## Background
A power-grid operator is tendering for walking inspection robots for substations and cable galleries. Their builder needs a leg-joint actuator module in three sizes, each with motor, gearing, output bearing and drive electronics. The operator repairs robots in its own workshop, with hand tools, and wants few kinds of electronic spares.

## Goals

| | Small | Middle | Large |
|---|---|---|---|
| Rated / peak torque, N·m | 5 / 12.5 | 7.8 / 24 | 12 / 40 |
| Speed at 48 V, rpm | 330 | 300 | 240 |
| Payload at rated torque, 200 mm out, kg | 2.5 | 4 | 6 |
| Tilting moment at rest, N·m | 12 | 45 | 45 |
| Diameter × length, at most, mm | 90 × 50 | 110 × 50 | 110 × 65 |
| Mass, at most, g | 550 | 800 | 1,100 |

- Free play at the output stays under half a degree.
- A push at the foot must turn the motor back.

## Constraints
The robot's links are fixed (mm):

| | Small | Middle | Large |
|---|---|---|---|
| Mounting threads | 6 × M3 on 68 | 8 × M3 on 85 | 6 × M4 on 90 |
| Spigot into the link | 49 × 1 | 63 × 2 | 82 × 1 |
| Output flange, ahead of mounting face | 25, 2 | 40, 3.5 | 30, 10 |
| Output threads | 6 × M3 on 20 | 6 × M4 on 28 | 6 × M3 on 24 |
| 3 mm dowel holes | 2 | 1 | 2 |
| M4 rim threads for cable clips, apart | 12 | 13 | 14 |

- Supply is 24 to 48 V, 15 A peak per joint. Power and CAN chain from joint to joint.
- Use is indoors at 0 to 40 °C, with dust and occasional splashes.
- The robot starts in a known rest pose and may sink when power is cut.
- Volume is 1,000 of each size a year. This is a premium product.
- The maker has CNC machining, sheet-metal work, printing and assembly, with suppliers for castings, mouldings, gears, heat treatment, coatings, windings and circuit boards.

## Design

## What the leg asks of the joint
I call the sizes A, B and C. The payloads need 4.9, 7.85 and 11.8 N·m (mass × 9.81 × 0.2 m), so A and C have little rated torque left for the link's own weight, and B has none. Along the axis I allow four times the payload's weight: 98, 157 and 235 N.

The foot must push the motor back. That rules out a brake and a high ratio. The known rest pose lets one encoder on the rotor do the work, with none on the output.

## Where the torque comes from

| Choice | Taken | Weighed against it | Why it loses |
|---|---|---|---|
| Gearing | one planetary stage, 6, 8 and 9:1 | strain wave, about 50:1 | the same rotor's inertia, felt at the foot, rises (50/9)² = 31 times over C |
| Motor | outer rotor | inner rotor | A needs the full 90 mm for a 63 mm air gap; mass grows by (90/79)², to about 640 g |
| Gears in A and B | inside the stator | ahead of the motor, as in C | C's layout with their 12 and 10 mm stacks is 53 and 51 mm long, over 50 |
| Gears in C | ahead of the motor | inside the stator | even at module 0.4, the 144-tooth ring is 58.4 mm across its roots, which leaves 0.8 mm for the ring's wall and the sleeve together in a 60 mm bore |
| Output bearing in A | two ball bearings | one crossed roller bearing, 30 × 41 × 5 | it fits only with M2 cap screws, since M3 heads on a 46 mm circle pass the 49 mm spigot; the ball bearings already carry 12 N·m |

I take 32 kPa of shear in the air gap for short peaks. A gives 2π × 0.031² × 0.012 × 32,000 = 2.3 N·m at the rotor. Six times that, at 93% efficiency, is 12.9 N·m. B and C come to 24.5 and 41 N·m the same way. The stators are 62 × 12 mm, 81 × 10 mm and 81 × 15 mm.

## Gears with 18-tooth suns
Planets have 36, 54 and 63 teeth, at module 0.4, 0.4 and 0.5. B's sun tooth is stressed most, by 24/8/3/0.0036 = 278 N. Bending is 278/(8.2 × 0.4 × 0.31) = 273 MPa before losses, which calls for case-hardened steel.

C's planet pins carry most: 40/3/0.02025 = 658 N. Each 4 mm pin is therefore held at both ends, in a two-part carrier. It is tight in the output half and slides into the rear half. Both sets of holes are reamed to a position of 0.015 mm, so any two halves fit.

The ring gear is pressed into aluminium and keyed by three 2 × 5 mm pins. In C the ring takes 40 × 8/9 = 35.6 N·m, or 308 N per pin. On 5 mm² of aluminium that is 62 MPa. C's 0.08 mm press fit lasts for 0.08/(77 × 11.6e-6) = 90 K of warming.

## Keeping the leg's tilt off the rotor
Only the output bearings take the tilt. A's pair stands 14.5 mm apart, so 12 N·m puts 828 N on each, against a static rating near 950 N. B and C each have a 40 × 51 × 5 crossed roller bearing, good for about 57 N·m at rest.

The rotor runs on two small bearings of its own. One is in the carrier and one in the rear housing, where a wave washer takes out the end play.

## What 1,000 a year pays for

| Pieces | Material | Process | What it asks of the shape |
|---|---|---|---|
| Housings, rear housings, caps, front cover, driver cover | aluminium 6061-T6 | turned, drilled, anodised; housings and driver cover also milled | round sections |
| Carrier halves, rotor hubs, clamp ring | aluminium 7075-T6 | turned; hubs and output carriers also milled | pin holes reamed in one set-up |
| Suns, planets | 16MnCr5 | turned, hobbed, case-hardened, ground | centre holes and grinding reliefs on the suns |
| Ring gears | 42CrMo4 | turned from heat-treated tube, broached | tail bores wider than the tooth roots, so the tool passes |
| Rotor yokes | mild steel S235 | turned from tube, zinc plated | plain rings with one ledge |
| Lead covers and guides | PA12 | printed | thin walls, no draft |
| Driver board | FR4 | etched, placed, reflowed, lacquered | one 53 mm disc |
| Thermal pads, felt rings | silicone, felt | die-cut | flat |

Die casting would need a die for each housing, and every bearing seat would still have to be bored.

Wound stators, magnets, bearings, pins, screws, snap rings, shims, connectors and their caps are bought.

## One driver for three joints
The board is sized for A and used in all three, under the same cover. It carries three half-bridges, CAN and the encoder, which faces a magnet in the rotor's end. Two power and two bus sockets let the joints be chained. The model leaves room for these sockets and the board's electronics, but doesn't show them or the caps yet. The half-bridges press on thermal pads against the rear housing.

Three phase leads and the thermistor's pair run straight back through a 16 × 5.5 mm slot, then turn inward under a lead cover to their plugs. In A and B they first pass outside the rotor, behind a lead guide.

## Building it, and opening it again
1. Fit the ring pins, ring gear and stator. In A and B, add the leads and their guide.
2. Build the carrier with pins, planets and rear half. In A and B it goes into the ring from behind, and the output bearing, shim, snap ring and cap follow from the front. In C the carrier is clamped in the front cover first.
3. Let the rotor into the stator on a rod screwed into the sun, because the magnets pull it sideways.
4. Close the rear housing on its dowel, take out the rod and bond in the encoder magnet.
5. Fit pads, board, plugs and covers.

A new board means ten M2 screws and up to six plugs, then an encoder calibration. C's planets come out at the front with its cover, which six M3 screws hold. In A and B the planets sit behind a pressed output bearing, and all suns and ring gears are pressed in with retaining compound, so there a worn gear means a new unit.

## Check against the brief

| Target | Verdict |
|---|---|
| Peak torque | to be tested; 12.9, 24.5 and 41 N·m worked, a margin of only 2 to 4% |
| Rated torque | to be tested; it depends on winding heat |
| Speed at 48 V | to be tested with the bought windings |
| Payload | to be tested with the rated torque; B is rated at 7.85 N·m, as 7.8 would miss its payload's 4 × 9.81 × 0.2 = 7.848 N·m by 0.05, and the heat test must cover the 1.3% more winding heat; A and C have 0.1 and 0.2 N·m over, B none; does the payload include the link's own weight? If not, the rated torque must rise |
| Tilting moment | to be tested; the bearings' static ratings allow about 13.8, 57 and 57 N·m, but the load also passes the screwed joint between A's carrier halves (828 N) and, in B and C, the snap ring that holds the inner ring, and both must be worked out first |
| Size | met: 79 × 42, 98 × 43.5 and 98 × 56 mm, against 90 × 50, 110 × 50 and 110 × 65 |
| Mass | to be weighed; estimated at 495, 710 and 965 g, over my own budget of 420, 640 and 880 g |
| Free play | to be measured; A is worst, (0.025 backlash + 0.025 needle play + 0.03/2 pin slip)/10.8 = 0.00602 rad, or 21 arcmin, against 30; the gears' tolerances must still be added |
| Back-driving | to be tested |
| Link interfaces | met as drawn: mounting threads 6 × M3 on 68, 8 × M3 on 85, 6 × M4 on 90; spigots 49 × 1, 63 × 2, 82 × 1; flanges 25, 40, 30, ahead by 2, 3.5, 10; output threads 6 × M3 on 20, 6 × M4 on 28, 6 × M3 on 24; dowel holes 2, 1, 2; M4 rim threads 12, 13, 14 apart. C's mounting threads start 5 mm behind its face, so its screws must be longer |
| Supply and chaining | missed with more than one joint at its 15 A peak, to be tested with one, as the first joint of a chain carries the current of all: 3 × 15 = 45 A, where its XT30 socket takes 15 A steadily and 30 A briefly; 48 V × 15 A = 720 W, so B holds 24 N·m only up to 286 rpm and C 40 N·m up to 172 rpm, less losses. Each chain needs a 15 A fuse in the robot, and its drivers share those 15 A: of three, each draws 5 A at most until the robot, over CAN, lends it what the others give up. So only one joint at a time can draw its peak, and on 5 A, or 240 W, B holds 7.85 N·m only up to 292 rpm and C 12 N·m up to 191 rpm, less losses. At 24 V these four speeds halve. The miss stays open: may a chain share 15 A, or must its sockets, plugs and boards carry 45 A? |
| 0 to 40 °C | to be tested with the winding hot |
| Dust and splashes | to be tested; felt or a sealed bearing closes the front, with only a shielded bearing at the centre of A and C, and the driver bay is open at its sockets and the motor at its lead slot, with a drain below, and neither is rainproof; the board is therefore lacquered against water and conducting dust, with its contacts and the half-bridges' tops under the pads masked, and each joint comes with caps for one power and one bus socket, as those at a chain's end stay empty and the power socket there is live; if the test fails, both openings need seals |
| Repair, few spares | met for the electronics: one board and cover for all sizes; missed for the gears, apart from C's planets; may the workshop swap the whole joint when another gear wears out? |
| Cost | not costed |

The joint has no brake chopper. If braking lifts the supply to 52 V, the driver shorts the winding and the energy stays in the motor as heat. The short's current and the winding's temperature must be worked out before release.

design.py (build123d, millimetres) builds the pieces and their assembly, and ends with product, the parts list, where each made piece names the folder of its shop programs. Its other words: bodies: what moves as one, the first standing still; joins: how the copies of a body hold; joints: a tree, each at 0 in the pose drawn; flexible: thin and springy; couples: gears, screws, belts and cables; cables: drawn only; order: each copy with the way it comes from, and how far; show: about six seconds of the product at work; stands: false if it is held, hung or bolted down; mounted: what a wall, door or bench holds; part_of: the larger machine; yearly: how many are made in a year; spec: the ratings, loads, sizes and flows of such a product; drives: what moves each axis; tools: tool points with their payload; tolerances: datums, sizes and fits that matter, by piece. Part 1 of 2:

FILE: design.py
"""Three flat planetary joint actuators: A (79 mm, 6:1), B (98 mm, 8:1) and C (98 mm, 9:1).

Every piece is round about its own z axis, with +z toward the output. A size that ends in _z is a
depth along a unit's axis, measured from its mounting face. Sections are lists of corners
(diameter, z) or (diameter, z, chamfer).
"""
from math import acos, cos, degrees, pi, radians, sin, sqrt, tan
from types import SimpleNamespace

from build123d import *


# ---------------------------------------------------------------- sizes that all three share
EDGE = 0.5  # chamfer on the rims
LEAD_IN = 0.3  # chamfer on seats and spigots
BREAK = 0.2  # chamfer on small edges
GROOVE_W, GROOVE_DEPTH = 1, 0.5
NOTCH_DEPTH = 2
RIM_THREAD = 4
RIM_THREAD_DEPTH, RIM_HOLE_DEPTH = 2.8, 3.9  # blind, with a flat floor that keeps screws and grit from the rotor
RECESS_BLEND = 0.8  # round the floor of a flange's recess
FLANGE_GAP = 0.5  # between the flange and the lip round it
DOWEL_D, DOWEL_DEPTH = 3, 3
DRILL_POINT, FLAT = 140, 180
PITCH = {2: 0.4, 2.5: 0.45, 3: 0.5, 4: 0.7}  # ISO 261 coarse
CLEARANCE = {2: 2.2, 2.5: 2.7, 3: 3.2, 4: 4.3}  # ISO 273 fine
HEAD = {2: 3.8, 2.5: 5, 3: 6}  # DIN 7991 heads; M2 has the head of DIN 965
HEX_KEY = {2: 1.3, 2.5: 1.5, 3: 2}
HEAD_SINK = 0.1
MOUTH = 0.4  # a tapped hole's mouth is this much wider than its thread
REAM_STOCK, REAM_RUN = 0.15, 0.5  # the drill is this much smaller and deeper than the reamer

# Fits, on the diameter
JOURNAL_FIT = 0.01  # k5 under a bearing
SEAT_FIT = 0.008  # K6 round an output bearing
PIN_FIT, PIN_SLIP = 0.02, 0.03  # a planet pin is tight in the output carrier, and slides into the rear one
PIN_POSITION = 0.015  # zone of the pin holes in each carrier half; two zones make PIN_SLIP, so that any two halves go together
CUP_FIT, NEEDLE_PLAY = 0.016, 0.025  # N6 round a needle bearing: the seat closes its drawn cup to this play on the pin
SHANK_FIT, KNURL_FIT = 0.02, 0.08  # tight, in the rotor hub; the knurl's crests stand higher still
YOKE_FIT = 0.06  # tight down to -40 C, and tighter when warm
SLIP_FIT = 0.02  # loose, also for retaining compound
SPIGOT_FIT = 0.04
GLUE_FIT = 0.06
STATOR_FIT = 0.1  # room for the glue, and for the sleeve to swell over the ring gear
NIP = 0.15  # under the flange of a cap or clamp ring, so that its spigot squeezes the narrowest bearing
SEAL_GAP = 0.3  # on the radius, in the gap seals that keep the grease from the motor

# Planetary stage
PLANETS = 3
SUN_TEETH, PRESSURE_ANGLE = 18, 20
SHIFT = 0.2  # outward on the sun, inward on the planets and the ring
GEAR_ROOM = 9  # between the two carrier halves
PLANET_W = 8.2
NEEDLE = (4, 8, 8)  # HK0408
PLANET_BORE = NEEDLE[1] - CUP_FIT  # the lower limit of 8 N6
WASHER = (4.1, 10, 0.3)
PIN_D, PIN_VENT, PIN_END_PLAY = 4, 2, 0.2  # DIN 5402-3 needle rollers; the seats in both carrier halves shut them in
REAR_CARRIER_T = 4.7
POCKET_GAP, POST_FILLET = 0.6, 1
CARRIER_SCREW = (3, 10)
RING_PIN_D, RING_PIN_L, RING_PINS, RING_PIN_ANGLE = 2, 5, 3, 30
RING_TAPER = 1.2  # length of the seat's mouth, in which the ring's flutes find the pins before the fit bites
SUN_W, SUN_INSET = 9, 0.3
KNURL_L = 2.5
RELIEF_W, RELIEF_DEPTH = 0.8, 0.15  # grinding reliefs
CENTRE_PILOT, CENTRE_DEPTH, CENTRE_ANGLE = 1.6, 3, 60  # centre holes for hobbing and grinding
GUIDE_THREAD, GUIDE_DEPTH, GUIDE_MOUTH = 3, 4.5, 4.2  # the rear centre hole takes the rod on which the rotor is let into the stator
SHOULDER = 0.5  # height of a bearing shoulder
CLIP_T, CLIP_W, CLIP_GROOVE_W, CLIP_GROOVE_DEPTH = 1, 2, 1.1, 0.5
SHIM_T, SHIM_W = 0.2, 1.5  # chosen from 0.15 to 0.35, to leave no end play under the retaining ring
CAP_T, CAP_LIP, LIP_GAP = 2, 0.8, 0.3
FELT = (39.8, 47.8, 1.2)  # under the lip in B and C, whose crossed rollers have no seals; it wipes the carrier
CLAMP_D, CLAMP_T = 62, 1.5  # the ring behind C's output bearing
CLAMP_GAP = 0.25  # on the radius, round the carrier
CLAMP_SCREW, CLAMP_SCREWS, CLAMP_SCREW_PCD = (2, 6), 8, 56.5

# Motor
MAGNET_T, MAGNET_COVER = 1.3, 0.86
SHOE_T, SLOT_OPENING = 0.8, 1.6
DISC_T, SPOKES, SPOKE_W, WINDOW_R = 2, 6, 4, 2.5
RIM_FLANGE_T = 1.5  # of the rotor hub
YOKE_LEDGE, YOKE_LEDGE_W = 0.7, 0.8
STATOR_FLAT = 0.4  # on the sleeve and in the stator's bore, opposite the leads
ROTOR_BEARING = (10, 15, 4)  # 6700
ENCODER_MAGNET = (8, 2.5)
WAVE_GAP, WAVE_FREE, WAVE_T, WAVES = 0.5, 0.9, 0.2, 3  # 8 N along the row of bearings
REAR_SCREW, REAR_SCREWS = (2, 6), 6
REAR_SPIGOT, REAR_SPIGOT_W = 1, 1.5
HOUSING_DOWEL, HOUSING_DOWEL_DEPTH, HOUSING_DOWEL_HOLE = (2, 5), 3, 2.1  # the rear housing goes on one way only
MOUNT_RIM_Z, MOUNT_RIM_W = -6.8, 2.5
SCALLOP_DEPTH, SCALLOP_LAND = 2.3, 7.5  # pockets in the housing's wall, between the rear screws
RIB_W, RIB_ANGLE, RIB_HUB_D, RIB_FILLET, RIB_H = 7, 42, 22, 3.5, 2.6  # ribs on the rear housing's inside

# Driver bay, as heights above the board's rear face; the leads come in at -y, the power sockets face +y
BOARD_D, BOARD_T = 53, 1.6
BOARD_HOLE_X, BOARD_HOLE_Y = 18, (14.5, -15.5)  # uneven, so that the board fits one way only
BOARD_SCREW = (2, 5)
BAY_D, BAY_WELL_D, BAY_FLOOR, BAY_WALL = 56, 41, 3, 8
BAY_SLOT_R, BAY_SLOT_W, BAY_BOSS_ANGLE = 23.8, 8, 17
SENSOR_HOLE_D, BEARING_FLOOR, MAGNET_FACE = 12.6, 3.8, 3.9
POWER_SOCKET_X, POWER_PIN_Y, POWER_PEG_Y = 7.3, 11.6, 21.6  # XT30PW
BUS_SOCKET_X = 22.6  # JST GH
MOTOR_PIN_Y, MOTOR_PEG = -11, (6.5, -21)  # MR30PW
PIN_RELIEFS = ((POWER_PIN_Y, 24), (POWER_PEG_Y, 29.6), (MOTOR_PIN_Y, 11.5), (MOTOR_PEG[1], 16.2))  # y and length
PIN_RELIEF_W, PIN_RELIEF_FLOOR = 4, 4.5
BRIDGES = ((-11.2, -14.4, 90), (0, -15.9, 180), (11.2, -14.4, 90))  # x, y and angle of each pair of MOSFETs
PAD, PAD_R, PAD_FLOOR, PAD_PLAY = (13.4, 5.2, 0.8), 1.5, 3.2, 0.2  # one on each pair, which squeezes it by a quarter
SHUNTS = ((-11.4, -5.1, 0), (0, -23.1, 180), (11.4, -5.1, 180))  # x, y and angle, clear of the rotor bearing's seat
SHUNT_RELIEF, SHUNT_RELIEF_R, SHUNT_RELIEF_FLOOR = (8.2, 5), 1.7, 3.9  # leaves 1 mm over a 2512 shunt
PLUG_RELIEF, PLUG_RELIEFS = 0.5, ((27, 22, 40), (16, -35, -22))  # under the plugs' grips: width, from y, to y
COVER_D, COVER_H, COVER_LID, COVER_BORE, COVER_SPIGOT, COVER_EDGE = 64, 7, 1.2, 54, 1.2, 1
COVER_SCREW, COVER_SCREW_PCD, COVER_SCREW_ANGLES = (2, 8), 60, (40, 140, 225, 315)  # uneven as well
COVER_NOTCH_W, COVER_NOTCH_DEPTH = 4.4, 2.2
POWER_NOTCH, BUS_NOTCH, FINGER_R = 36, 14, 23.5  # cut through the lid back to this radius, so that fingers reach the plugs
POWER_WINDOW, LEAD_WINDOW, WINDOW_RUN, CORNER_R = 30, 27, 16, 3

# Motor leads and their plugs
PHASE_D, SENSOR_D, LEAD_BEND, SENSOR_BEND = 1.4, 0.5, 4.3, 2
PHASE_LANES, SENSOR_LANES = (-3.5, 0, 3.5), (5.5, 6.5)
MOTOR_PIN_D, MOTOR_PEG_D, PIN_PLAY, PIN_TAIL = 1.8, 0.9, 0.1, 1
MOTOR_PLUG = SimpleNamespace(x=0, mouth_y=-24.2, width=11.5, height=5, socket=9, nose=5, grip=6, wall=0.7)  # MR30
SENSOR_PLUG = SimpleNamespace(x=11.3, mouth_y=-21.2, width=4, height=2.9, socket=4.3, nose=3, grip=2, wall=0.5)  # JST SH
SENSOR_PITCH, PLUG_FIT = 1, 0.04
LEAD_OFFSET, LEAD_ROOM = 2.3, 1  # from the rotor to a lead's middle, and from there to the channel's floor
LEAD_WAY, LEAD_WAY_R = (16, 5.5), 2.5  # the plugs pass through it
CHANNEL_W, CHANNEL_SPAN = 10, 10
GUIDE_W, GUIDE_ROOM, GUIDE_T = 22, 15, 0.8
HOOD_T, HOOD_GAP, HOOD_EAR, HOOD_SCREW, HOOD_SCREW_X = 1.2, 0.3, 3, (2, 5), 11.5
DRAIN = (7, 5.8)  # width and length of the notch in the lead cover's foot
FILLER_GAP = 50  # degrees left free for the leads
THERMISTOR = (3, 2, 1.2)

# ---------------------------------------------------------------- sizes of each unit
A = SimpleNamespace(
    name="A", nested=True, stands_at=(-0.5, -132), turn=0, roll=8, output_angle=50.5,
    d=79, seam_z=-25, rear_z=-29, grooves=(-3, -6, -9, -12, -19, -22),
    mounts=6, mount_thread=3, mount_pcd=68, mount_angle=-8, mount_depth=4.7,
    rim_hole_z=-15.5, rim_hole_angle=82, rim_hole_pitch=12,
    notch_w=5, rear_screw_pcd=73.8,
    cap_d=49, cap_z=1, front_screw=(3, 6), front_screw_pcd=42, front_screw_angle=-8,
    flange_d=25, flange_z=2, bolt_thread=3, bolt_pcd=20, bolt_depth=5.5, dowels=(0, 180), recess=None, closed=False,
    pilot=(4, 9, 4), pilot_z=-3, centre_d=2.5,
    pilot_flange=(10.3, 1), shank=(6, 7.4),
    bearing=(30, 37, 4), bearing_z=-2.7, carrier_bearing=(30, 37, 4), gears_z=-8,
    module=0.4, planet=36, backlash=0.025, ring_d=40.5, ring_fit=0.05, ring_tail=(37 + SLIP_FIT, 4.4),
    carrier_d=33, post_bore=17, post_pcd=23, pin_seat=3.5, nose_d=12,
    slots=24, poles=28, stator_d=62, stator_bore=44, stack=12, stack_z=-7.5, air_gap=0.35,
    back_iron=2, tooth_w=3.2, coil_t=1.5, end_turn=2, rotor_d=69, wall_z=-2.5, windows=(22, 54),
    bay_z=-33,
    rated=5, peak=12.5, rpm=330, payload=2.5, grams=420)
B = SimpleNamespace(
    name="B", nested=True, stands_at=(0, 0), turn=-2, roll=-3.5, output_angle=92.5,
    d=98, seam_z=-26.5, rear_z=-29, grooves=(-5.5, -8.5, -19, -22),
    mounts=8, mount_thread=3, mount_pcd=85, mount_angle=22.5, mount_depth=4.7,
    rim_hole_z=-14.5, rim_hole_angle=-35, rim_hole_pitch=13,
    notch_w=0, rear_screw_pcd=92.8,
    cap_d=63, cap_z=2, front_screw=(2.5, 6), front_screw_pcd=55, front_screw_angle=52,
    flange_d=40, flange_z=3.5, bolt_thread=4, bolt_pcd=28, bolt_depth=7, dowels=(180,), recess=(21, 5), closed=True,
    pilot=(4, 9, 4), pilot_z=-3.5, centre_d=2.5, pilot_flange=None, shank=(6, 7.4),
    bearing=(40, 51, 5), bearing_z=-1.5, carrier_bearing=None, gears_z=-8,
    module=0.4, planet=54, backlash=0.04, ring_d=55, ring_fit=0.06, ring_tail=(52, 1.8),
    carrier_d=44, post_bore=25, post_pcd=35, pin_seat=3.5, nose_d=14,
    slots=36, poles=42, stator_d=81, stator_bore=60, stack=10, stack_z=-9.2, air_gap=0.4,
    back_iron=2.5, tooth_w=2.8, coil_t=1.4, end_turn=1.8, rotor_d=88, wall_z=-3, windows=(24, 73),
    bay_z=-33,
    rated=7.85, peak=24, rpm=300, payload=4, grams=640)
C = SimpleNamespace(
    name="C", nested=False, stands_at=(1.5, 177), turn=0, roll=-4, output_angle=154.5,
    d=98, front_z=-5, seam_z=-35.5, rear_z=-39, grooves=(-8.5, -11.5, -14.5, -17.5, -20.5, -23.5, -32.5),
    mounts=6, mount_thread=4, mount_pcd=90, mount_angle=45, mount_depth=6.8,
    rim_hole_z=-27.5, rim_hole_angle=84.5, rim_hole_pitch=14,
    notch_w=5.5, rear_screw_pcd=92.8,
    cone=((82, 1), (74, 5)), cap_d=55, cap_z=8, front_screw=(3, 10), front_screw_pcd=90, front_screw_angle=30,
    flange_d=30, flange_z=10, bolt_thread=3, bolt_pcd=24, bolt_depth=7, dowels=(0, 180), recess=(18, 4), closed=False,
    pilot=(5, 10, 4), pilot_z=4.5, centre_d=3,
    pilot_flange=(11.6, 0.8), shank=(7, 12),
    bearing=(40, 51, 5), bearing_z=4.3, carrier_bearing=None, gears_z=-4.4,
    module=0.5, planet=63, backlash=0.06, ring_d=77, ring_fit=0.08, ring_z=-3.5, ring_w=9.9,
    carrier_d=48.8, post_bore=33, post_pcd=40, pin_seat=2.5, nose_d=14, rear_carrier_d=51,
    slots=36, poles=42, stator_d=81, stator_bore=60, stack=15, stack_z=-19, air_gap=0.4,
    back_iron=2.5, tooth_w=2.8, coil_t=1.4, end_turn=1.8, rotor_d=88, wall_z=-36.5, windows=(22, 49),
    step_z=-14.2, disc_z=-14.7, dish_d=53, dish_z=-18.8, sleeve_z=-22.5, lead_r=38,
    boss_z=-2, hollow=(61, 73, 2.5), planet_holes=(6, 6.5, 19.5), bay_z=-39,
    rated=12, peak=40, rpm=240, payload=6, grams=880)
UNITS = (A, B, C)
FRONT_SCREWS = BOLTS = 6
BOLT_ANGLE = 30  # from the dowels

for u in UNITS:  # sizes that follow from the others
    u.ring = SUN_TEETH + 2 * u.planet
    u.ratio = 1 + u.ring / SUN_TEETH
    u.rotor_angle = u.output_angle * u.ratio + 180 / SUN_TEETH * (u.planet % 2 == 0)  # in mesh with the planets
    u.pin_pcd = u.module * (SUN_TEETH + u.planet)
    u.pin_l = GEAR_ROOM + 2 * u.pin_seat - PIN_END_PLAY
    u.sun_d = u.module * (SUN_TEETH + 2 + 2 * SHIFT)
    u.planet_d = u.module * (u.planet + 2 - 2 * SHIFT)
    u.ring_bore = u.module * (u.ring - 2 - 2 * SHIFT)
    u.ring_od = u.ring_d + u.ring_fit  # tight in its aluminium seat up to 105 C
    u.journal, u.seat = u.bearing[0] + JOURNAL_FIT, u.bearing[1] - SEAT_FIT
    u.sleeve_d = u.stator_bore - STATOR_FIT
    u.posts_z = u.gears_z - GEAR_ROOM
    u.sun_z = u.gears_z - SUN_INSET
    u.hub_z = u.sun_z - SUN_W
    u.magnet_bore = u.stator_d + 2 * u.air_gap
    u.yoke_bore = u.magnet_bore + 2 * MAGNET_T + GLUE_FIT
    u.bore = u.rotor_d + 1
    u.stator_shoulder = u.stator_bore + 2 * u.back_iron - 1
    u.hub_end_z = u.bay_z + MAGNET_FACE
    u.rotor_bearing_z = u.bay_z + BEARING_FLOOR + WAVE_GAP + ROTOR_BEARING[2]
    u.rim_flange_bore = u.yoke_bore - 2 * RIM_FLANGE_T
    if u.nested:
        u.ring_z, u.ring_w = u.gears_z, GEAR_ROOM
        u.ring_pin_z, u.step_z = u.posts_z, MOUNT_RIM_Z
        u.disc_z = u.posts_z - REAR_CARRIER_T - SHOULDER
        u.rim_flange_z = u.stack_z - u.stack - YOKE_LEDGE_W
        u.yoke_z = u.stack_z
        u.yoke_l = u.yoke_z - max(u.disc_z - DISC_T, u.seam_z + REAR_SPIGOT + 0.6)
        u.lead_r = u.rotor_d / 2 + LEAD_OFFSET
    else:
        u.ring_pin_z = u.front_z - EDGE - RING_PIN_L
        u.rim_flange_z = u.stack_z + YOKE_LEDGE_W
        u.yoke_z = u.stack_z - u.stack
        u.yoke_l = u.disc_z - u.yoke_z
    u.lead_way_y = LEAD_WAY[1] / 2 - u.lead_r - LEAD_ROOM
CARRIER_BEARING_Z = A.posts_z - REAR_CARRIER_T + SHOULDER + A.carrier_bearing[2]
CLAMP_Z, CLAMP_BORE = C.boss_z - NIP - CLAMP_T, C.carrier_d + 2 * CLAMP_GAP


# ---------------------------------------------------------------- sketches and cutters
def polar(r, angle):
    return r * cos(radians(angle)), r * sin(radians(angle))


def corners(section):
    """The section's outline as (radius, z), with its chamfers cut."""
    at = [Vector(c[0] / 2, c[1]) for c in section]
    points = []
    for k, corner in enumerate(section):
        if len(corner) == 2:
            points.append(at[k])
        else:
            points += [at[k] + (at[j % len(at)] - at[k]).normalized() * corner[2] for j in (k - 1, k + 1)]
    return [(round(p.X, 4), round(p.Y, 4)) for p in points]


def profile(section):
    with BuildSketch(Plane.XZ) as sketch:
        with BuildLine():
            Polyline(corners(section), close=True)
        make_face()
    return sketch.sketch


def ring_section(bore, outside, height, edge=None):
    c = (edge,) if edge else ()
    return [(bore, 0, *c), (outside, 0, *c), (outside, -height, *c), (bore, -height, *c)]


def point_length(d, angle=DRILL_POINT):
    return d / 2 / tan(radians(angle / 2))


def tap_drill(thread, depth):
    """Diameter and full depth of the hole under a thread."""
    return thread - PITCH[thread], depth + 1.6 * PITCH[thread]


def reamer_drill(d):
    return round(d) - REAM_STOCK


def thread_depth(screw, grip):
    """How deep the tap goes for a screw that first passes through grip."""
    return round(screw[1] - grip + 1.6 * PITCH[screw[0]], 1)


def cutter(section):
    with BuildPart() as bit:
        revolve(profile(section), Axis.Z)
    return bit.part


def tapped_hole(thread, depth):
    core, drilled = tap_drill(thread, depth)
    return cutter([(0, 0), (thread + MOUTH, 0), (thread, -MOUTH / 2), (thread, -depth), (core, -depth),
                   (core, -drilled), (0, -drilled - point_length(core))])


def reamed_hole(d, depth, point=DRILL_POINT):
    core, drilled = reamer_drill(d), depth + REAM_RUN
    return cutter([(0, 0), (d + 2 * BREAK, 0), (d, -BREAK), (d, -depth), (core, -depth),
                   (core, -drilled), (0, -drilled - point_length(core, point))])


def through_hole(d, depth, mouth):
    return cutter([(0, 0), (mouth, 0), (d, (d - mouth) / 2), (d, -depth), (0, -depth)])


def screw_hole(thread, depth):
    return through_hole(CLEARANCE[thread], depth, HEAD[thread] + 2 * HEAD_SINK)


def rim_hole():
    core = RIM_THREAD - PITCH[RIM_THREAD]
    return cutter([(0, 0), (RIM_THREAD + MOUTH, 0), (RIM_THREAD, -MOUTH / 2), (RIM_THREAD, -RIM_THREAD_DEPTH),
                   (core, -RIM_THREAD_DEPTH), (core, -RIM_HOLE_DEPTH), (0, -RIM_HOLE_DEPTH)])


def facing_front(z):
    return Plane.XY.offset(z)


def circle_of(pcd, count, angle=0):
    return [polar(pcd / 2, angle + 360 * k / count) for k in range(count)]


def from_rear(points, z):
    """Places for cutters that go in from behind."""
    return [Location((x, y, z), (180, 0, 0)) for x, y in points]


def from_front(points, z):
    return [Location((x, y, z)) for x, y in points]


def tooth_flank(module, teeth, shift, inner_d, outer_d, thinner, steps=2):
    """An involute flank from the root outward, as (radius, half the tooth's angle)."""
    alpha = radians(PRESSURE_ANGLE)
    base = module * teeth / 2 * cos(alpha)
    half = (pi / 2 + 2 * shift * tan(alpha) - thinner / module) / teeth + tan(alpha) - alpha
    start = max(base, inner_d / 2)
    radii = [start + (outer_d / 2 - start) * k / steps for k in range(steps + 1)]
    flank = [(r, degrees(half - tan(acos(base / r)) + acos(base / r))) for r in radii]
    return [(inner_d / 2, flank[0][1])] * (inner_d / 2 < base) + flank


def toothed(teeth, flank):
    """A wheel's outline, with a tooth on +x."""
    (root, root_half), (tip, tip_half), step = flank[0], flank[-1], 360 / teeth
    edges = []
    for k in range(teeth):
        a = k * step
        for side in (-1, 1):
            points = [polar(r, a + side * half) for r, half in flank]
            if len(points) > 3:
                edges.append(Edge.make_line(*points[:2]))
            edges.append(Edge.make_three_point_arc(*points[-3:]))
        edges.append(Edge.make_three_point_arc(*(polar(tip, a + s * tip_half) for s in (-1, 0, 1))))
        edges.append(Edge.make_three_point_arc(*(polar(root, a + t) for t in (root_half, step / 2, step - root_half))))
    return Wire(edges)


def gaps(u, teeth, shift):
    """The tooth gaps of a sun or a planet."""
    root, tip = u.module * (teeth - 2.5 + 2 * shift), u.module * (teeth + 2 + 2 * shift)
    return Face(Wire.make_circle(tip / 2 + 1), [toothed(teeth, tooth_flank(u.module, teeth, shift, root, tip + 0.04, u.backlash / 2))])


def ring_flank(u, steps=2):
    return tooth_flank(u.module, u.ring, -SHIFT, u.ring_bore, u.module * (u.ring + 2.5 - 2 * SHIFT), -u.backlash / 2, steps)


def arc_slot(r, start, end, width):
    with BuildSketch() as sketch:
        SlotArc(Edge.make_three_point_arc(*(polar(r, a) for a in (start, (start + end) / 2, end))), width)
    return sketch.sketch


def notches(pcd, angles, width):
    """Pockets for screw heads, open toward the rim."""
    with BuildSketch() as sketch:
        for angle in angles:
            with PolarLocations(pcd / 2 + width, 1, angle):
                SlotCenterToCenter(2 * width, width)
    return sketch.sketch


def stator_flat(d):
    """What the flat takes off a round of this diameter."""
    with BuildSketch() as sketch:
        Circle(d / 2)
        Rectangle(d, d - 2 * STATOR_FLAT, mode=Mode.SUBTRACT)
        split(bisect_by=Plane.XZ, keep=Keep.BOTTOM)
    return sketch.sketch


# ---------------------------------------------------------------- housings
def grooved_rim(u):
    root = u.d - 2 * GROOVE_DEPTH
    return [c for z in u.grooves for c in ((u.d, z + GROOVE_W / 2), (root, z + GROOVE_W / 2), (root, z - GROOVE_W / 2), (u.d, z - GROOVE_W / 2))]


def rim_hole_angles(u):
    half = degrees(u.rim_hole_pitch / u.d)
    return u.rim_hole_angle - half, u.rim_hole_angle + half


def rear_screw_grip(u):
    return u.seam_z - u.rear_z - (NOTCH_DEPTH if u.notch_w else 0) - HEAD_SINK


def housing_holes(u):
    """The tapped holes of a housing's front and rear: (thread, depth, places, z)."""
    face = 0 if u.nested else u.front_z
    seat, head = (u.cap_z - CAP_T - NIP, u.cap_z) if u.nested else (face, 0)
    return SimpleNamespace(
        mounts=(u.mount_thread, u.mount_depth, circle_of(u.mount_pcd, u.mounts, u.mount_angle), face),
        front=(u.front_screw[0], thread_depth(u.front_screw, head - seat - HEAD_SINK),
               circle_of(u.front_screw_pcd, FRONT_SCREWS, u.front_screw_angle), seat),
        rear=(REAR_SCREW[0], thread_depth(REAR_SCREW, rear_screw_grip(u)),
              circle_of(u.rear_screw_pcd, REAR_SCREWS), u.seam_z))


def housing_dowel(u):
    """Midway between the two rear screws that have the rim holes between them, where the wall is full."""
    step = 360 / REAR_SCREWS
    return polar(u.rear_screw_pcd / 2, (u.rim_hole_angle // step + 0.5) * step)


def housing_section(u):
    mouth = u.ring_d + 2 * LEAD_IN
    if not u.nested:  # a wall behind the ring gear closes in on the rear carrier, and shuts the grease in
        ring_end, neck, gap = u.ring_z - u.ring_w, u.d - 2 * GROOVE_DEPTH, u.rear_carrier_d + 2 * SEAL_GAP
        return [(u.ring_d, u.front_z - RING_TAPER), (mouth, u.front_z), (u.d, u.front_z, BREAK / 2), *grooved_rim(u),
                (u.d, u.seam_z + GROOVE_W / 2), (neck, u.seam_z + GROOVE_W / 2), (neck, u.seam_z),
                (u.bore, u.seam_z, LEAD_IN), (u.bore, u.step_z), (gap, u.step_z), (gap, ring_end), (u.ring_d, ring_end)]
    seat, width = u.seat, u.bearing[2]
    ledge, cap_seat = bearing_ledge(u.bearing), u.cap_z - CAP_T - NIP
    rim, sleeve = u.mount_pcd - 2 * MOUNT_RIM_W, u.sleeve_d
    return [(seat, cap_seat, LEAD_IN), (u.cap_d + 0.2, cap_seat), (u.cap_d + 0.2, 0), (u.d, 0, EDGE), *grooved_rim(u), (u.d, u.seam_z, BREAK),
            (u.bore, u.seam_z, LEAD_IN), (u.bore, MOUNT_RIM_Z), (rim, MOUNT_RIM_Z), (rim, u.wall_z),
            (u.stator_shoulder, u.wall_z), (u.stator_shoulder, u.stack_z), (sleeve, u.stack_z), (sleeve, u.posts_z, LEAD_IN),
            (mouth, u.posts_z), (u.ring_d, u.posts_z + RING_TAPER), (u.ring_d, u.ring_z), (ledge, u.ring_z),
            (ledge, u.bearing_z - width), (seat, u.bearing_z - width)]


def wall_channel(u):
    """The way of the motor leads past the rotor."""
    r = u.lead_r + LEAD_ROOM - CHANNEL_W / 2
    half = degrees(CHANNEL_SPAN / 2 / r)
    return arc_slot(r, -90 - half, -90 + half, CHANNEL_W)


def scallops(u):
    """Pockets in the wall between the rear screws."""
    r, step = u.bore / 2 + SCALLOP_DEPTH - CHANNEL_W / 2, 360 / REAR_SCREWS
    land, starts = degrees(2 * SCALLOP_LAND / u.bore), [k * step for k in range(REAR_SCREWS)]
    return [arc_slot(r, a + land, a + step - land, CHANNEL_W) for a in starts if (u.rim_hole_angle - a) % 360 > step]


def housing_flutes(u):
    """Mouth and floor of the flutes for the ring gear's pins."""
    return (u.posts_z, u.ring_pin_z + RING_PIN_L) if u.nested else (u.front_z, u.ring_pin_z)


def make_housing(u):
    holes, (mouth, floor) = housing_holes(u), housing_flutes(u)
    with BuildPart() as housing:
        revolve(profile(housing_section(u)), Axis.Z)
        for thread, depth, places, z in (holes.mounts, holes.front):
            with Locations(from_front(places, z)):
                add(tapped_hole(thread, depth), mode=Mode.SUBTRACT)
        thread, depth, places, z = holes.rear
        with Locations(from_rear(places, z)):
            add(tapped_hole(thread, depth), mode=Mode.SUBTRACT)
        with Locations(from_rear([housing_dowel(u)], u.seam_z)):
            add(reamed_hole(HOUSING_DOWEL[0], HOUSING_DOWEL_DEPTH), mode=Mode.SUBTRACT)
        for angle in rim_hole_angles(u):
            with Locations(Plane((*polar(u.d / 2, angle), u.rim_hole_z), z_dir=(*polar(1, angle), 0))):
                add(rim_hole(), mode=Mode.SUBTRACT)
        with BuildSketch(facing_front(mouth)):
            with PolarLocations(u.ring_d / 2, RING_PINS, RING_PIN_ANGLE):
                Circle((RING_PIN_D + GLUE_FIT) / 2)
        extrude(amount=floor - mouth, mode=Mode.SUBTRACT)
        with BuildSketch(facing_front(u.step_z)):
            add(scallops(u))
        extrude(amount=u.seam_z - u.step_z, mode=Mode.SUBTRACT)
        if u.nested:
            with BuildSketch(facing_front(u.wall_z)):
                add(wall_channel(u))
            extrude(amount=u.seam_z - u.wall_z, mode=Mode.SUBTRACT)
            with BuildSketch(facing_front(u.stack_z)):
                add(stator_flat(u.sleeve_d))
            extrude(amount=u.posts_z - u.stack_z, mode=Mode.SUBTRACT)
    return housing.part


def bearing_cap_section(u):
    """z = 0 is the cap's front."""
    bore, spigot, room = u.flange_d + 2 * FLANGE_GAP, u.seat - SPIGOT_FIT, bearing_ledge(u.bearing)
    end = u.bearing_z - u.cap_z
    return [(bore, 0, BREAK), (u.cap_d, 0, BREAK), (u.cap_d, -CAP_T), (spigot, -CAP_T), (spigot, end, LEAD_IN),
            (room, end), (room, -CAP_LIP), (bore, -CAP_LIP)]


def make_bearing_cap(u):
    with BuildPart() as cap:
        revolve(profile(bearing_cap_section(u)), Axis.Z)
        with PolarLocations(u.front_screw_pcd / 2, FRONT_SCREWS, u.front_screw_angle):
            add(screw_hole(u.front_screw[0], CAP_T), mode=Mode.SUBTRACT)
    return cap.part


def front_cover_section(u):
    (foot_d, foot_z), (top_d, top_z) = u.cone
    bore, room = u.flange_d + 2 * FLANGE_GAP, u.hollow[1]
    pilot = u.ring_od  # a slip fit on the ring gear, which the housing has squeezed by then
    relief, lip_z, over_ring = bearing_ledge(u.bearing), u.cap_z - CAP_LIP, u.ring_z + NIP
    return [(bore, u.cap_z, BREAK), (u.cap_d, u.cap_z, EDGE), (u.cap_d, top_z), (top_d, top_z), (foot_d, foot_z), (foot_d, 0),
            (u.d, 0, EDGE), (u.d, u.front_z, BREAK / 2), (pilot, u.front_z, LEAD_IN), (pilot, over_ring), (room, over_ring),
            (room, u.boss_z), (u.seat, u.boss_z, LEAD_IN), (u.seat, u.bearing_z),
            (relief, u.bearing_z), (relief, lip_z), (bore, lip_z)]


def clamp_holes(u):
    return CLAMP_SCREW[0], thread_depth(CLAMP_SCREW, CLAMP_T + NIP - HEAD_SINK), circle_of(CLAMP_SCREW_PCD, CLAMP_SCREWS), u.boss_z


def make_front_cover(u):
    with BuildPart() as cover:
        revolve(profile(front_cover_section(u)), Axis.Z)
        with BuildSketch(facing_front(u.hollow[2])):  # hollow behind the cone
            Circle(u.hollow[1] / 2)
            Circle(u.hollow[0] / 2, mode=Mode.SUBTRACT)
        extrude(amount=u.ring_z - u.hollow[2], mode=Mode.SUBTRACT)
        thread, depth, places, z = clamp_holes(u)
        with Locations(from_rear(places, z)):
            add(tapped_hole(thread, depth), mode=Mode.SUBTRACT)
        with PolarLocations(u.front_screw_pcd / 2, FRONT_SCREWS, u.front_screw_angle):
            add(screw_hole(u.front_screw[0], -u.front_z), mode=Mode.SUBTRACT)
        with PolarLocations(u.mount_pcd / 2, u.mounts, u.mount_angle):
            add(through_hole(CLEARANCE[u.mount_thread], -u.front_z, CLEARANCE[u.mount_thread] + BREAK), mode=Mode.SUBTRACT)
    return cover.part


def clamp_ring_section(u):
    """z = 0 is the face with the screw heads."""
    bore, spigot, end = CLAMP_BORE, u.seat - SPIGOT_FIT, CLAMP_Z - (u.bearing_z - u.bearing[2])
    return [(bore, 0, BREAK), (CLAMP_D, 0, BREAK), (CLAMP_D, -CLAMP_T), (spigot, -CLAMP_T), (spigot, end, LEAD_IN), (bore, end)]


def make_clamp_ring(u):
    with BuildPart() as ring:
        revolve(profile(clamp_ring_section(u)), Axis.Z)
        with PolarLocations(CLAMP_SCREW_PCD / 2, CLAMP_SCREWS):
            add(screw_hole(CLAMP_SCREW[0], CLAMP_T), mode=Mode.SUBTRACT)
    return ring.part


def rear_housing_section(u):
    """z = 0 is the face under the driver cover. All but the rim is."""
    seam, rear, spigot = u.seam_z - u.bay_z, u.rear_z - u.bay_z, u.bore - SPIGOT_FIT
    seat, top, inside = ROTOR_BEARING[1] + SLIP_FIT, seam + REAR_SPIGOT, u.bore - 2 * REAR_SPIGOT_W
    bay = [(seat, BAY_WALL, LEAD_IN), (seat, BEARING_FLOOR), (SENSOR_HOLE_D, BEARING_FLOOR), (SENSOR_HOLE_D, BAY_FLOOR),
           (BAY_WELL_D, BAY_FLOOR), (BAY_WELL_D, BOARD_T), (BAY_D, BOARD_T), (BAY_D, 0, LEAD_IN)]
    if u.nested:
        nose = [(spigot, top, LEAD_IN), (inside, top), (inside, BAY_WALL)] if top > BAY_WALL else [(spigot, BAY_WALL, LEAD_IN)]
        return [*bay, (COVER_D, 0, BREAK), (COVER_D, rear), (u.d, rear, LEAD_IN), (u.d, seam, BREAK), (spigot, seam), *nose]
    neck, sleeve = u.d - 2 * GROOVE_DEPTH, u.sleeve_d
    wall, stop, end = u.wall_z - u.bay_z, u.stack_z - u.stack - u.bay_z, u.sleeve_z - u.bay_z
    return [*bay, (u.d, 0, LEAD_IN), (u.d, seam - GROOVE_W / 2), (neck, seam - GROOVE_W / 2), (neck, seam),
            (spigot, seam), (spigot, top, LEAD_IN), (inside, top), (inside, wall), (u.stator_shoulder, wall), (u.stator_shoulder, stop),
            (sleeve, stop), (sleeve, end, LEAD_IN), (BAY_D, end), (BAY_D, BAY_WALL)]


def board_holes():
    top, bottom = BOARD_HOLE_Y
    return [(BOARD_HOLE_X, top), (-BOARD_HOLE_X, top), (-BOARD_HOLE_X, bottom), (BOARD_HOLE_X, bottom)]


def bay_slots():
    """Room for the parts at the board's edge, between its four bosses."""
    bosses = [Vector(1, 0).get_signed_angle(Vector(*p), Vector(0, 0, 1)) % 360 for p in board_holes()]
    return [arc_slot(BAY_SLOT_R, a + BAY_BOSS_ANGLE, a + (b - a) % 360 - BAY_BOSS_ANGLE, BAY_SLOT_W)
            for a, b in zip(bosses, bosses[1:] + bosses[:1])]


def pin_reliefs():
    """Room under the sockets' pins."""
    with BuildSketch() as sketch:
        for y, length in PIN_RELIEFS:
            with Locations((0, y)):
                SlotOverall(length, PIN_RELIEF_W)
    return sketch.sketch


def pad_places():
    return [Location((x, y), angle) for x, y, angle in BRIDGES]


def pad_seats():
    with BuildSketch() as sketch:
        with Locations(pad_places()):
            RectangleRounded(PAD[0] + 2 * PAD_PLAY, PAD[1] + 2 * PAD_PLAY, PAD_R + PAD_PLAY)
    return sketch.sketch


def shunt_reliefs():
    with BuildSketch() as sketch:
        with Locations([(x, y) for x, y, _ in SHUNTS]):
            RectangleRounded(*SHUNT_RELIEF, SHUNT_RELIEF_R)
    return sketch.sketch


def plug_reliefs():
    with BuildSketch() as sketch:
        for width, low, high in PLUG_RELIEFS:
            with Locations((0, (low + high) / 2)):
                RectangleRounded(width, high - low, CORNER_R)
    return sketch.sketch


def lead_way(u):
    """The slot through which the leads leave the motor, straight to the rear and outside the driver bay."""
    with BuildSketch() as sketch:
        with Locations((0, u.lead_way_y)):
            RectangleRounded(*LEAD_WAY, LEAD_WAY_R)
    return sketch.sketch


def hood_screws(u):
    return [(x, -sqrt((u.rear_screw_pcd / 2) ** 2 - x ** 2)) for x in (-HOOD_SCREW_X, HOOD_SCREW_X)]


def rib_pockets(u):
    """What lies between the four ribs that carry the driver's screws."""
    outside = u.bore - 2 * REAR_SPIGOT_W if u.nested else BAY_D
    with BuildSketch() as sketch:
        Circle(outside / 2 - BREAK)
        Circle(RIB_HUB_D / 2, mode=Mode.SUBTRACT)
        for angle in (RIB_ANGLE, -RIB_ANGLE):
            Rectangle(u.d, RIB_W, rotation=angle, mode=Mode.SUBTRACT)
        fillet(sketch.vertices(), RIB_FILLET)
    return sketch.sketch


def rear_housing_holes():
    return SimpleNamespace(
        board=(BOARD_SCREW[0], thread_depth(BOARD_SCREW, BOARD_T), board_holes(), BOARD_T),
        cover=(COVER_SCREW[0], thread_depth(COVER_SCREW, COVER_H - COVER_NOTCH_DEPTH),
               [polar(COVER_SCREW_PCD / 2, a) for a in COVER_SCREW_ANGLES], 0))


def make_rear_housing(u):
    rear = u.rear_z - u.bay_z
    head = rear + (NOTCH_DEPTH if u.notch_w else 0)
    rim = u.seam_z - u.rear_z
    with BuildPart() as housing:
        revolve(profile(rear_housing_section(u)), Axis.Z)
        if u.notch_w:
            with BuildSketch(facing_front(rear)):
                add(notches(u.rear_screw_pcd, range(0, 360, 360 // REAR_SCREWS), u.notch_w))
            extrude(amount=NOTCH_DEPTH, mode=Mode.SUBTRACT)
        with Locations(from_rear(circle_of(u.rear_screw_pcd, REAR_SCREWS), head)):
            add(screw_hole(REAR_SCREW[0], u.seam_z - u.bay_z - head), mode=Mode.SUBTRACT)
        for slot in bay_slots():
            extrude(slot, BAY_FLOOR, dir=(0, 0, 1), mode=Mode.SUBTRACT)
        extrude(pin_reliefs(), PIN_RELIEF_FLOOR, mode=Mode.SUBTRACT)
        extrude(pad_seats(), PAD_FLOOR, mode=Mode.SUBTRACT)
        extrude(shunt_reliefs(), SHUNT_RELIEF_FLOOR, mode=Mode.SUBTRACT)
        extrude(plug_reliefs(), PLUG_RELIEF, mode=Mode.SUBTRACT)
        with BuildSketch(facing_front(BAY_WALL - RIB_H)):
            add(rib_pockets(u))
        extrude(amount=RIB_H, mode=Mode.SUBTRACT)
        extrude(lead_way(u), -u.bay_z, mode=Mode.SUBTRACT)
        if not u.nested:
            with BuildSketch(facing_front(u.sleeve_z - u.bay_z)):
                add(stator_flat(u.sleeve_d))
            extrude(amount=u.stack_z - u.stack - u.sleeve_z, mode=Mode.SUBTRACT)
        with Locations(from_front([housing_dowel(u)], rear + rim)):
            add(through_hole(HOUSING_DOWEL_HOLE, rim, HOUSING_DOWEL_HOLE + 2 * LEAD_IN), mode=Mode.SUBTRACT)
        with Locations(from_rear(hood_screws(u), rear)):
            add(through_hole(HOOD_SCREW[0], rim, HOOD_SCREW[0] + MOUTH), mode=Mode.SUBTRACT)
        for thread, depth, places, z in vars(rear_housing_holes()).values():
            with Locations(from_rear(places, z)):
                add(tapped_hole(thread, depth), mode=Mode.SUBTRACT)
    return housing.part


def driver_cover_section():
    """z = 0 is the seating face."""
    spigot, roof = BAY_D - 2 * SPIGOT_FIT, COVER_LID - COVER_H
    return [(0, roof), (COVER_BORE, roof), (COVER_BORE, COVER_SPIGOT), (spigot, COVER_SPIGOT, LEAD_IN), (spigot, 0),
            (COVER_D, 0, BREAK), (COVER_D, -COVER_H, COVER_EDGE), (0, -COVER_H)]


def finger_notches():
    """Over the power and the bus plugs, through the driver cover's wall and lid."""
    with BuildSketch() as sketch:
        for angle, width in ((90, POWER_NOTCH), (0, BUS_NOTCH), (180, BUS_NOTCH)):
            with PolarLocations(FINGER_R + WINDOW_RUN / 2, 1, angle):
                RectangleRounded(WINDOW_RUN, width, CORNER_R)
    return sketch.sketch


def wall_windows():
    """For the power sockets and for the motor's plugs, through the wall only."""
    with BuildSketch() as sketch:
        for angle, width in ((90, POWER_WINDOW), (270, LEAD_WINDOW)):
            with PolarLocations(COVER_BORE / 2, 1, angle):
                RectangleRounded(WINDOW_RUN, width, CORNER_R)
    return sketch.sketch


def make_driver_cover():
    roof = COVER_LID - COVER_H
    with BuildPart() as cover:
        revolve(profile(driver_cover_section()), Axis.Z)
        extrude(finger_notches(), COVER_H, both=True, mode=Mode.SUBTRACT)
        with BuildSketch(facing_front(roof)):
            add(wall_windows())
        extrude(amount=COVER_SPIGOT - roof, mode=Mode.SUBTRACT)
        with BuildSketch(facing_front(-COVER_H)):
            add(notches(COVER_SCREW_PCD, COVER_SCREW_ANGLES, COVER_NOTCH_W))
        extrude(amount=COVER_NOTCH_DEPTH, mode=Mode.SUBTRACT)
        with Locations(rear_housing_holes().cover[2]):
            Hole(CLEARANCE[COVER_SCREW[0]] / 2)
    return cover.part


def hood_corners(u, wall):
    """The lead cover's two corners, where it steps down to the screws."""
    r = COVER_NOTCH_W / 2 + wall
    with BuildSketch() as sketch:
        with Locations([(2 * x, y - HOOD_SCREW_X) for x, y in hood_screws(u)]):
            RectangleRounded(2 * (HOOD_SCREW_X + r), 2 * (HOOD_SCREW_X + r), r)
    return sketch.sketch


def make_lead_cover(u):
    """A hood over the leads, from their slot to the driver cover. z = 0 is its seating face."""
    height, outside = u.rear_z - u.bay_z + COVER_H, u.d / 2 - HOOD_GAP
    with BuildPart() as hood:
        with BuildSketch():
            Rectangle(LEAD_WINDOW + 2 * HOOD_T, u.d, align=(Align.CENTER, Align.MAX))
            Circle(outside, mode=Mode.INTERSECT)
            Circle(COVER_D / 2 + HOOD_GAP, mode=Mode.SUBTRACT)
        extrude(amount=-height)
        with BuildSketch():
            Rectangle(LEAD_WINDOW, u.d, align=(Align.CENTER, Align.MAX))
            Circle(outside - HOOD_T, mode=Mode.INTERSECT)
            add(hood_corners(u, HOOD_T), mode=Mode.SUBTRACT)
        extrude(amount=HOOD_T - height, mode=Mode.SUBTRACT)
        with BuildSketch(facing_front(-HOOD_EAR)):
            add(hood_corners(u, 0))
        extrude(amount=-height, mode=Mode.SUBTRACT)
        with BuildSketch(Plane.XZ):  # the drain: what splashes in at the sockets runs out here, below the way to the motor
            RectangleRounded(DRAIN[0], 2 * DRAIN[1], HOOD_T)
        extrude(amount=u.d / 2, mode=Mode.SUBTRACT)
        with Locations(hood_screws(u)):
            Hole(CLEARANCE[HOOD_SCREW[0]] / 2)
    return hood.part


def make_lead_guide(u):
    """A bridge in the wall's pocket, which parts the leads from the rotor. z = 0 is the pocket's end."""
    inside, length = u.bore / 2, u.step_z - u.seam_z - BREAK
    with BuildPart() as guide:
        with BuildSketch():
            Rectangle(GUIDE_W, u.d, align=(Align.CENTER, Align.MAX))
            Circle(inside + SCALLOP_DEPTH - GLUE_FIT / 2, mode=Mode.INTERSECT)
            Circle(inside, mode=Mode.SUBTRACT)
        extrude(amount=-length)
        with BuildSketch():
            Rectangle(GUIDE_ROOM, u.d, align=(Align.CENTER, Align.MAX))
            Circle(inside + GUIDE_T, mode=Mode.SUBTRACT)
        extrude(amount=-length, mode=Mode.SUBTRACT)
        with BuildSketch():  # room for the leads' bend
            Rectangle(GUIDE_ROOM, u.d, align=(Align.CENTER, Align.MAX))
        extrude(amount=u.yoke_z - EDGE - u.step_z, mode=Mode.SUBTRACT)
    return guide.part


# ---------------------------------------------------------------- planetary stage
def bearing_ledge(bearing):
    """The bore of a shoulder that touches the outer ring only."""
    return round(bearing[1] - 0.28 * (bearing[1] - bearing[0]), 1)


def bearing_collar(bearing):
    """The diameter of a shoulder that touches the inner ring only."""
    return round(bearing[0] + 0.3 * (bearing[1] - bearing[0]), 1)


def clip_groove(u):
    """Root diameter, front and rear of the retaining ring's groove. The shim holds the ring against the front wall."""
    front = u.bearing_z + SHIM_T + CLIP_T
    return u.bearing[0] - 2 * CLIP_GROOVE_DEPTH, front, front - CLIP_GROOVE_W


def pilot_counterbore(u):
    """Diameter and floor of the room for the pilot bearing's flange."""
    return u.pilot_flange[0] + SHOULDER, u.pilot_z - u.pilot[2] + u.pilot_flange[1]


def output_carrier_section(u):
    """The pilot bearing goes in from behind, and stops the rotor against the push of the wave washer."""
    journal, collar, stop = u.journal, bearing_collar(u.bearing), u.bearing_z - u.bearing[2]
    seat, (root, groove_front, groove_rear) = u.pilot[1] + SLIP_FIT, clip_groove(u)
    groove = [(journal, groove_front), (root, groove_front), (root, groove_rear), (journal, groove_rear)]
    if u.flange_d == u.bearing[0]:
        nose = [(journal, u.flange_z, EDGE)]
    else:
        step = u.cap_z - CAP_LIP - LIP_GAP
        nose = [(u.flange_d, u.flange_z, LEAD_IN), (u.flange_d, step), (journal, step, LEAD_IN)]
    outside = [*nose, *groove, (journal, stop), (collar, stop), (collar, stop - SEAL_GAP), (u.carrier_d, stop - SEAL_GAP),
               (u.carrier_d, u.posts_z, LEAD_IN), (u.post_bore, u.posts_z), (u.post_bore, u.gears_z)]
    floor = u.flange_z - (u.recess[1] if u.recess else 0)
    recess = [(u.recess[0], floor), (u.recess[0], u.flange_z, LEAD_IN)] if u.recess else []
    if u.closed:
        ledge, relief = bearing_ledge(u.pilot), u.pilot_z + SHOULDER
        return [*outside, (seat, u.gears_z, LEAD_IN), (seat, u.pilot_z), (ledge, u.pilot_z), (ledge, relief), (0, relief), (0, floor), *recess]
    room, flange = pilot_counterbore(u)
    return [*outside, (room, u.gears_z, LEAD_IN), (room, flange), (seat, flange, BREAK), (seat, floor, LEAD_IN), *recess]


def make_felt_ring():
    """z = 0 is its sticky face."""
    bore, outside, thickness = FELT
    with BuildPart() as felt:
        with BuildSketch():
            Circle(outside / 2)
            Circle(bore / 2, mode=Mode.SUBTRACT)
        extrude(amount=-thickness)
    return felt.part


def posts(u):
    """What stands between the planets."""
    with BuildSketch() as sketch:
        Circle(u.carrier_d / 2)
        Circle(u.post_bore / 2, mode=Mode.SUBTRACT)
        with PolarLocations(u.pin_pcd / 2, PLANETS):
            Circle(u.planet_d / 2 + POCKET_GAP, mode=Mode.SUBTRACT)
        fillet(sketch.vertices(), POST_FILLET)
    return sketch.sketch


def post_screws(u):
    return circle_of(u.post_pcd, PLANETS, 180 / PLANETS)


def post_thread_depth():
    return thread_depth(CARRIER_SCREW, REAR_CARRIER_T - HEAD_SINK)

def make_output_carrier(u):
    with BuildPart() as carrier:
        revolve(profile(output_carrier_section(u)), Axis.Z)
        if u.recess:
            floor = u.flange_z - u.recess[1]
            fillet(edges().filter_by_position(Axis.Z, floor - 0.01, floor + 0.01).sort_by(SortBy.LENGTH)[-1], RECESS_BLEND)
        with BuildSketch(facing_front(u.gears_z)):
            Circle(u.carrier_d)
            add(posts(u), mode=Mode.SUBTRACT)
        extrude(amount=-GEAR_ROOM, mode=Mode.SUBTRACT)
        with Locations(from_rear(circle_of(u.pin_pcd, PLANETS), u.gears_z)):
            add(reamed_hole(PIN_D - PIN_FIT, u.pin_seat, FLAT), mode=Mode.SUBTRACT)
        with Locations(from_rear(post_screws(u), u.posts_z)):
            add(tapped_hole(CARRIER_SCREW[0], post_thread_depth()), mode=Mode.SUBTRACT)
        with Locations(from_front(circle_of(u.bolt_pcd, BOLTS, BOLT_ANGLE), u.flange_z)):
            add(tapped_hole(u.bolt_thread, u.bolt_depth), mode=Mode.SUBTRACT)
        with Locations(from_front([polar(u.bolt_pcd / 2, a) for a in u.dowels], u.flange_z)):
            add(reamed_hole(DOWEL_D, DOWEL_DEPTH), mode=Mode.SUBTRACT)  # H7, for ISO 8734 dowels
    return carrier.part


def rear_carrier_section(u):
    """z = 0 is the face on the posts. With the rotor's nose in its bore, it is the rear wall of the gears' room."""
    t, bore = REAR_CARRIER_T, u.nose_d + 2 * SEAL_GAP
    if u.carrier_bearing:  # the second output bearing, whose seals close the rim
        journal, collar = u.carrier_bearing[0] + JOURNAL_FIT, bearing_collar(u.carrier_bearing)
        rim = [(journal, 0, LEAD_IN), (journal, SHOULDER - t), (collar, SHOULDER - t), (collar, -t, BREAK)]
    elif u.nested:  # a gap seal in the ring gear's tail
        seal, tail = u.ring_tail[0] - 2 * SEAL_GAP, u.ring_tail[1]
        rim = [(u.carrier_d, 0), (u.carrier_d, -SEAL_GAP), (seal, -SEAL_GAP, BREAK), (seal, -tail, BREAK), (u.carrier_d, -tail), (u.carrier_d, -t, BREAK)]
    else:
        rim = [(u.rear_carrier_d, 0, BREAK), (u.rear_carrier_d, -t, LEAD_IN)]
    return [(bore, 0, BREAK), *rim, (bore, -t, LEAD_IN)]


def make_rear_carrier(u):
    t = REAR_CARRIER_T
    with BuildPart() as carrier:
        revolve(profile(rear_carrier_section(u)), Axis.Z)
        with PolarLocations(u.pin_pcd / 2, PLANETS):
            Hole(PIN_VENT / 2)
            add(reamed_hole(PIN_D + PIN_SLIP, u.pin_seat), mode=Mode.SUBTRACT)
        with Locations(from_rear(post_screws(u), -t)):
            add(screw_hole(CARRIER_SCREW[0], t), mode=Mode.SUBTRACT)
    return carrier.part


def sun_section(u, stock=0):
    """z = 0 is the front of the teeth; stock is left on the diameters that are ground. The knurl is drawn plain"""
    nose, stop = u.pilot_z - u.sun_z, u.pilot_z - u.pilot[2] - u.sun_z
    (d, length), seat = u.shank, -SUN_W
    end, knurl_end, knurl = seat - length, seat - RELIEF_W - KNURL_L, d + KNURL_FIT
    journal, collar = u.pilot[0] - SLIP_FIT + stock, bearing_collar(u.pilot)
    shank = [(knurl, end, LEAD_IN)] if stock else [(knurl, knurl_end), (d + SHANK_FIT, knurl_end), (d + SHANK_FIT, end, LEAD_IN)]
    cone = point_length(u.centre_d - CENTRE_PILOT, CENTRE_ANGLE)
    centre = [(0, CENTRE_DEPTH + point_length(CENTRE_PILOT)), (CENTRE_PILOT, CENTRE_DEPTH), (CENTRE_PILOT, cone), (u.centre_d, 0)]
    core, drilled = tap_drill(GUIDE_THREAD, GUIDE_DEPTH)
    guide = [(GUIDE_MOUTH, 0), (GUIDE_THREAD, point_length(GUIDE_MOUTH - GUIDE_THREAD, CENTRE_ANGLE)), (GUIDE_THREAD, GUIDE_DEPTH),
             (core, GUIDE_DEPTH), (core, drilled), (0, drilled + point_length(core))]
    undercut, waist = u.pilot[0] - 2 * RELIEF_DEPTH, d - 2 * RELIEF_DEPTH
    return [*((d, nose - z) for d, z in centre), (journal, nose, BREAK), (journal, stop + RELIEF_W), (undercut, stop + RELIEF_W),
            (undercut, stop), (collar, stop), (collar, 0), (u.sun_d, 0, BREAK), (u.sun_d, seat, BREAK),
            (waist, seat), (waist, seat - RELIEF_W), (knurl, seat - RELIEF_W), *shank, *((d, end + z) for d, z in guide)]


def make_sun_shaft(u):
    with BuildPart() as sun:
        revolve(profile(sun_section(u)), Axis.Z)
        extrude(gaps(u, SUN_TEETH, SHIFT), SUN_W, dir=(0, 0, -1), clean=False, mode=Mode.SUBTRACT)
    return sun.part


def planet_section(u, stock=0):
    bore = PLANET_BORE - stock
    return [(bore, 0, LEAD_IN), (u.planet_d, 0, BREAK), (u.planet_d, -PLANET_W, BREAK), (bore, -PLANET_W, LEAD_IN)]


def make_planet(u):
    with BuildPart() as planet:
        revolve(profile(planet_section(u)), Axis.Z)
        if not u.nested:  # the large planets are drilled for lightness
            count, d, pcd = u.planet_holes
            with PolarLocations(pcd / 2, count):
                Hole(d / 2)
        extrude(gaps(u, u.planet, -SHIFT), PLANET_W, dir=(0, 0, -1), clean=False, mode=Mode.SUBTRACT)
    return planet.part


def ring_length(u):
    return u.ring_w + (u.ring_tail[1] if u.nested else 0)


def ring_gear_section(u):
    end = -ring_length(u)
    tail = [(u.ring_tail[0], end, LEAD_IN), (u.ring_tail[0], -u.ring_w)] if u.nested else []
    return [(u.ring_bore, 0), (u.ring_od, 0, LEAD_IN), (u.ring_od, end, LEAD_IN), *tail, (u.ring_bore, -u.ring_w)]


def ring_flutes(u):
    """Where the flutes begin and end. They run from the face that goes in first, and their ends shut the pins in."""
    return (0, u.ring_pin_z - u.ring_z) if u.nested else (-u.ring_w, u.ring_pin_z + RING_PIN_L - u.ring_z)


def make_ring_gear(u):
    (mouth, floor), length = ring_flutes(u), ring_length(u)
    with BuildPart() as ring:
        extrude(Face(Wire.make_circle(u.ring_od / 2), [toothed(u.ring, ring_flank(u))]), length, dir=(0, 0, -1), clean=False)
        chamfer([edge for edge in ring.edges() if edge.is_closed], LEAD_IN)
        if u.nested:
            bore, depth = u.ring_tail
            with Locations(from_rear([(0, 0)], -length)):
                add(through_hole(bore, depth, bore + 2 * LEAD_IN), clean=False, mode=Mode.SUBTRACT)
        with BuildSketch(facing_front(mouth)):
            with PolarLocations(u.ring_d / 2, RING_PINS, RING_PIN_ANGLE):
                Circle((RING_PIN_D + GLUE_FIT) / 2)
        extrude(amount=floor - mouth, clean=False, mode=Mode.SUBTRACT)
    return ring.part


# ---------------------------------------------------------------- motor
def rotor_hub_section(u):
    """z = 0 is the face that the sun shaft stops on."""
    journal, collar = ROTOR_BEARING[0] + JOURNAL_FIT, bearing_collar(ROTOR_BEARING)
    disc, stop, end = u.disc_z - u.hub_z, u.rotor_bearing_z - u.hub_z, u.hub_end_z - u.hub_z
    (bore, length), pocket, floor = u.shank, ENCODER_MAGNET[0] + GLUE_FIT, end + ENCODER_MAGNET[1]
    rim, inside, edge = u.yoke_bore + YOKE_FIT, u.rim_flange_bore, u.rim_flange_z - u.hub_z
    tail = [(collar, stop), (journal, stop), (journal, end, LEAD_IN), (pocket, end), (pocket, floor), (bore, floor), (bore, 0, BREAK)]
    if u.nested:
        return [(u.nose_d, 0, LEAD_IN), (u.nose_d, disc), (inside, disc), (inside, edge), (rim, edge, LEAD_IN),
                (rim, disc - DISC_T, EDGE), (collar, disc - DISC_T), *tail]
    dish, back = u.dish_z - u.hub_z, u.dish_d + 2 * DISC_T
    return [(u.nose_d, 0, LEAD_IN), (u.nose_d, dish), (u.dish_d, dish), (u.dish_d, disc), (rim, disc, BREAK), (rim, edge, LEAD_IN),
            (inside, edge), (inside, disc - DISC_T), (back, disc - DISC_T), (back, dish - DISC_T, EDGE), (u.nose_d, dish - DISC_T),
            (u.nose_d, -length, EDGE), (collar, -length), *tail]


def hub_windows(u):
    inner, outer = u.windows
    with BuildSketch() as sketch:
        Circle(outer / 2)
        Circle(inner / 2, mode=Mode.SUBTRACT)
        with PolarLocations(outer / 4, SPOKES):
            Rectangle(outer / 2 + 1, SPOKE_W, mode=Mode.SUBTRACT)
        fillet(sketch.vertices(), WINDOW_R)
    return sketch.sketch


def make_rotor_hub(u):
    with BuildPart() as hub:
        revolve(profile(rotor_hub_section(u)), Axis.Z)
        extrude(hub_windows(u), -u.bay_z, both=True, mode=Mode.SUBTRACT)
    return hub.part


def rotor_yoke_section(u):
    """z = 0 is the open edge. A ledge parts the magnets from the hub."""
    ledge, seat, end = u.yoke_bore - 2 * YOKE_LEDGE, -u.stack - YOKE_LEDGE_W, -u.yoke_l
    return [(u.yoke_bore, 0, BREAK), (u.rotor_d, 0, LEAD_IN), (u.rotor_d, end, LEAD_IN), (u.yoke_bore, end, BREAK),
            (u.yoke_bore, seat), (ledge, seat), (ledge, -u.stack), (u.yoke_bore, -u.stack)]


def make_rotor_yoke(u):
    with BuildPart() as yoke:
        revolve(profile(rotor_yoke_section(u)), Axis.Z)
    return yoke.part


def make_magnet(u):
    """An arc segment on +x."""
    span = MAGNET_COVER * 360 / u.poles
    with BuildPart() as magnet:
        with BuildSketch(Plane.XZ.rotated((0, 0, -span / 2))):
            with Locations(((u.magnet_bore + MAGNET_T) / 2, -u.stack / 2)):
                Rectangle(MAGNET_T, u.stack)
            chamfer(vertices(), BREAK)
        revolve(axis=Axis.Z, revolution_arc=span)
    return magnet.part


def make_stator_core(u):
    back, outside = u.stator_bore / 2 + u.back_iron, u.stator_d / 2
    with BuildPart() as core:
        with BuildSketch():
            Circle(outside)
            Circle(outside - SHOE_T, mode=Mode.SUBTRACT)
            with PolarLocations(outside, u.slots, 180 / u.slots):
                Rectangle(4 * SHOE_T, SLOT_OPENING, mode=Mode.SUBTRACT)
            with PolarLocations((back + outside - SHOE_T) / 2, u.slots):
                Rectangle(outside - back, u.tooth_w)
            Circle(back)
            Circle(u.stator_bore / 2, mode=Mode.SUBTRACT)
            add(stator_flat(u.stator_bore))
        extrude(amount=-u.stack)
    return core.part


def coil_span(u):
    return u.stator_bore / 2 + u.back_iron + 0.3, u.stator_d / 2 - SHOE_T - 0.3


def make_stator_winding(u):
    """One coil on each tooth, in star, joined by a ring of crossover wires; each coil is one solid"""
    inner, outer = coil_span(u)
    with BuildPart() as coil:
        with BuildSketch(Plane.YZ.offset(inner)):
            with Locations((0, -u.stack / 2)):
                RectangleRounded(u.tooth_w + 2 * u.coil_t, u.stack + 2 * u.end_turn, u.coil_t)
                Rectangle(u.tooth_w, u.stack, mode=Mode.SUBTRACT)
        extrude(amount=outer - inner)
    with BuildPart() as winding:
        with PolarLocations(0, u.slots):
            add(coil.part)
        with BuildSketch(facing_front(0.3)):
            Circle(inner + 1.5)
            Circle(inner + 0.5, mode=Mode.SUBTRACT)
        extrude(amount=1)
    return winding.part


def filler_span(u):
    """Front and rear of the gap between the end turns and the housing's wall."""
    return (u.wall_z, u.stack_z + u.end_turn) if u.nested else (u.stack_z - u.stack - u.end_turn, u.wall_z)
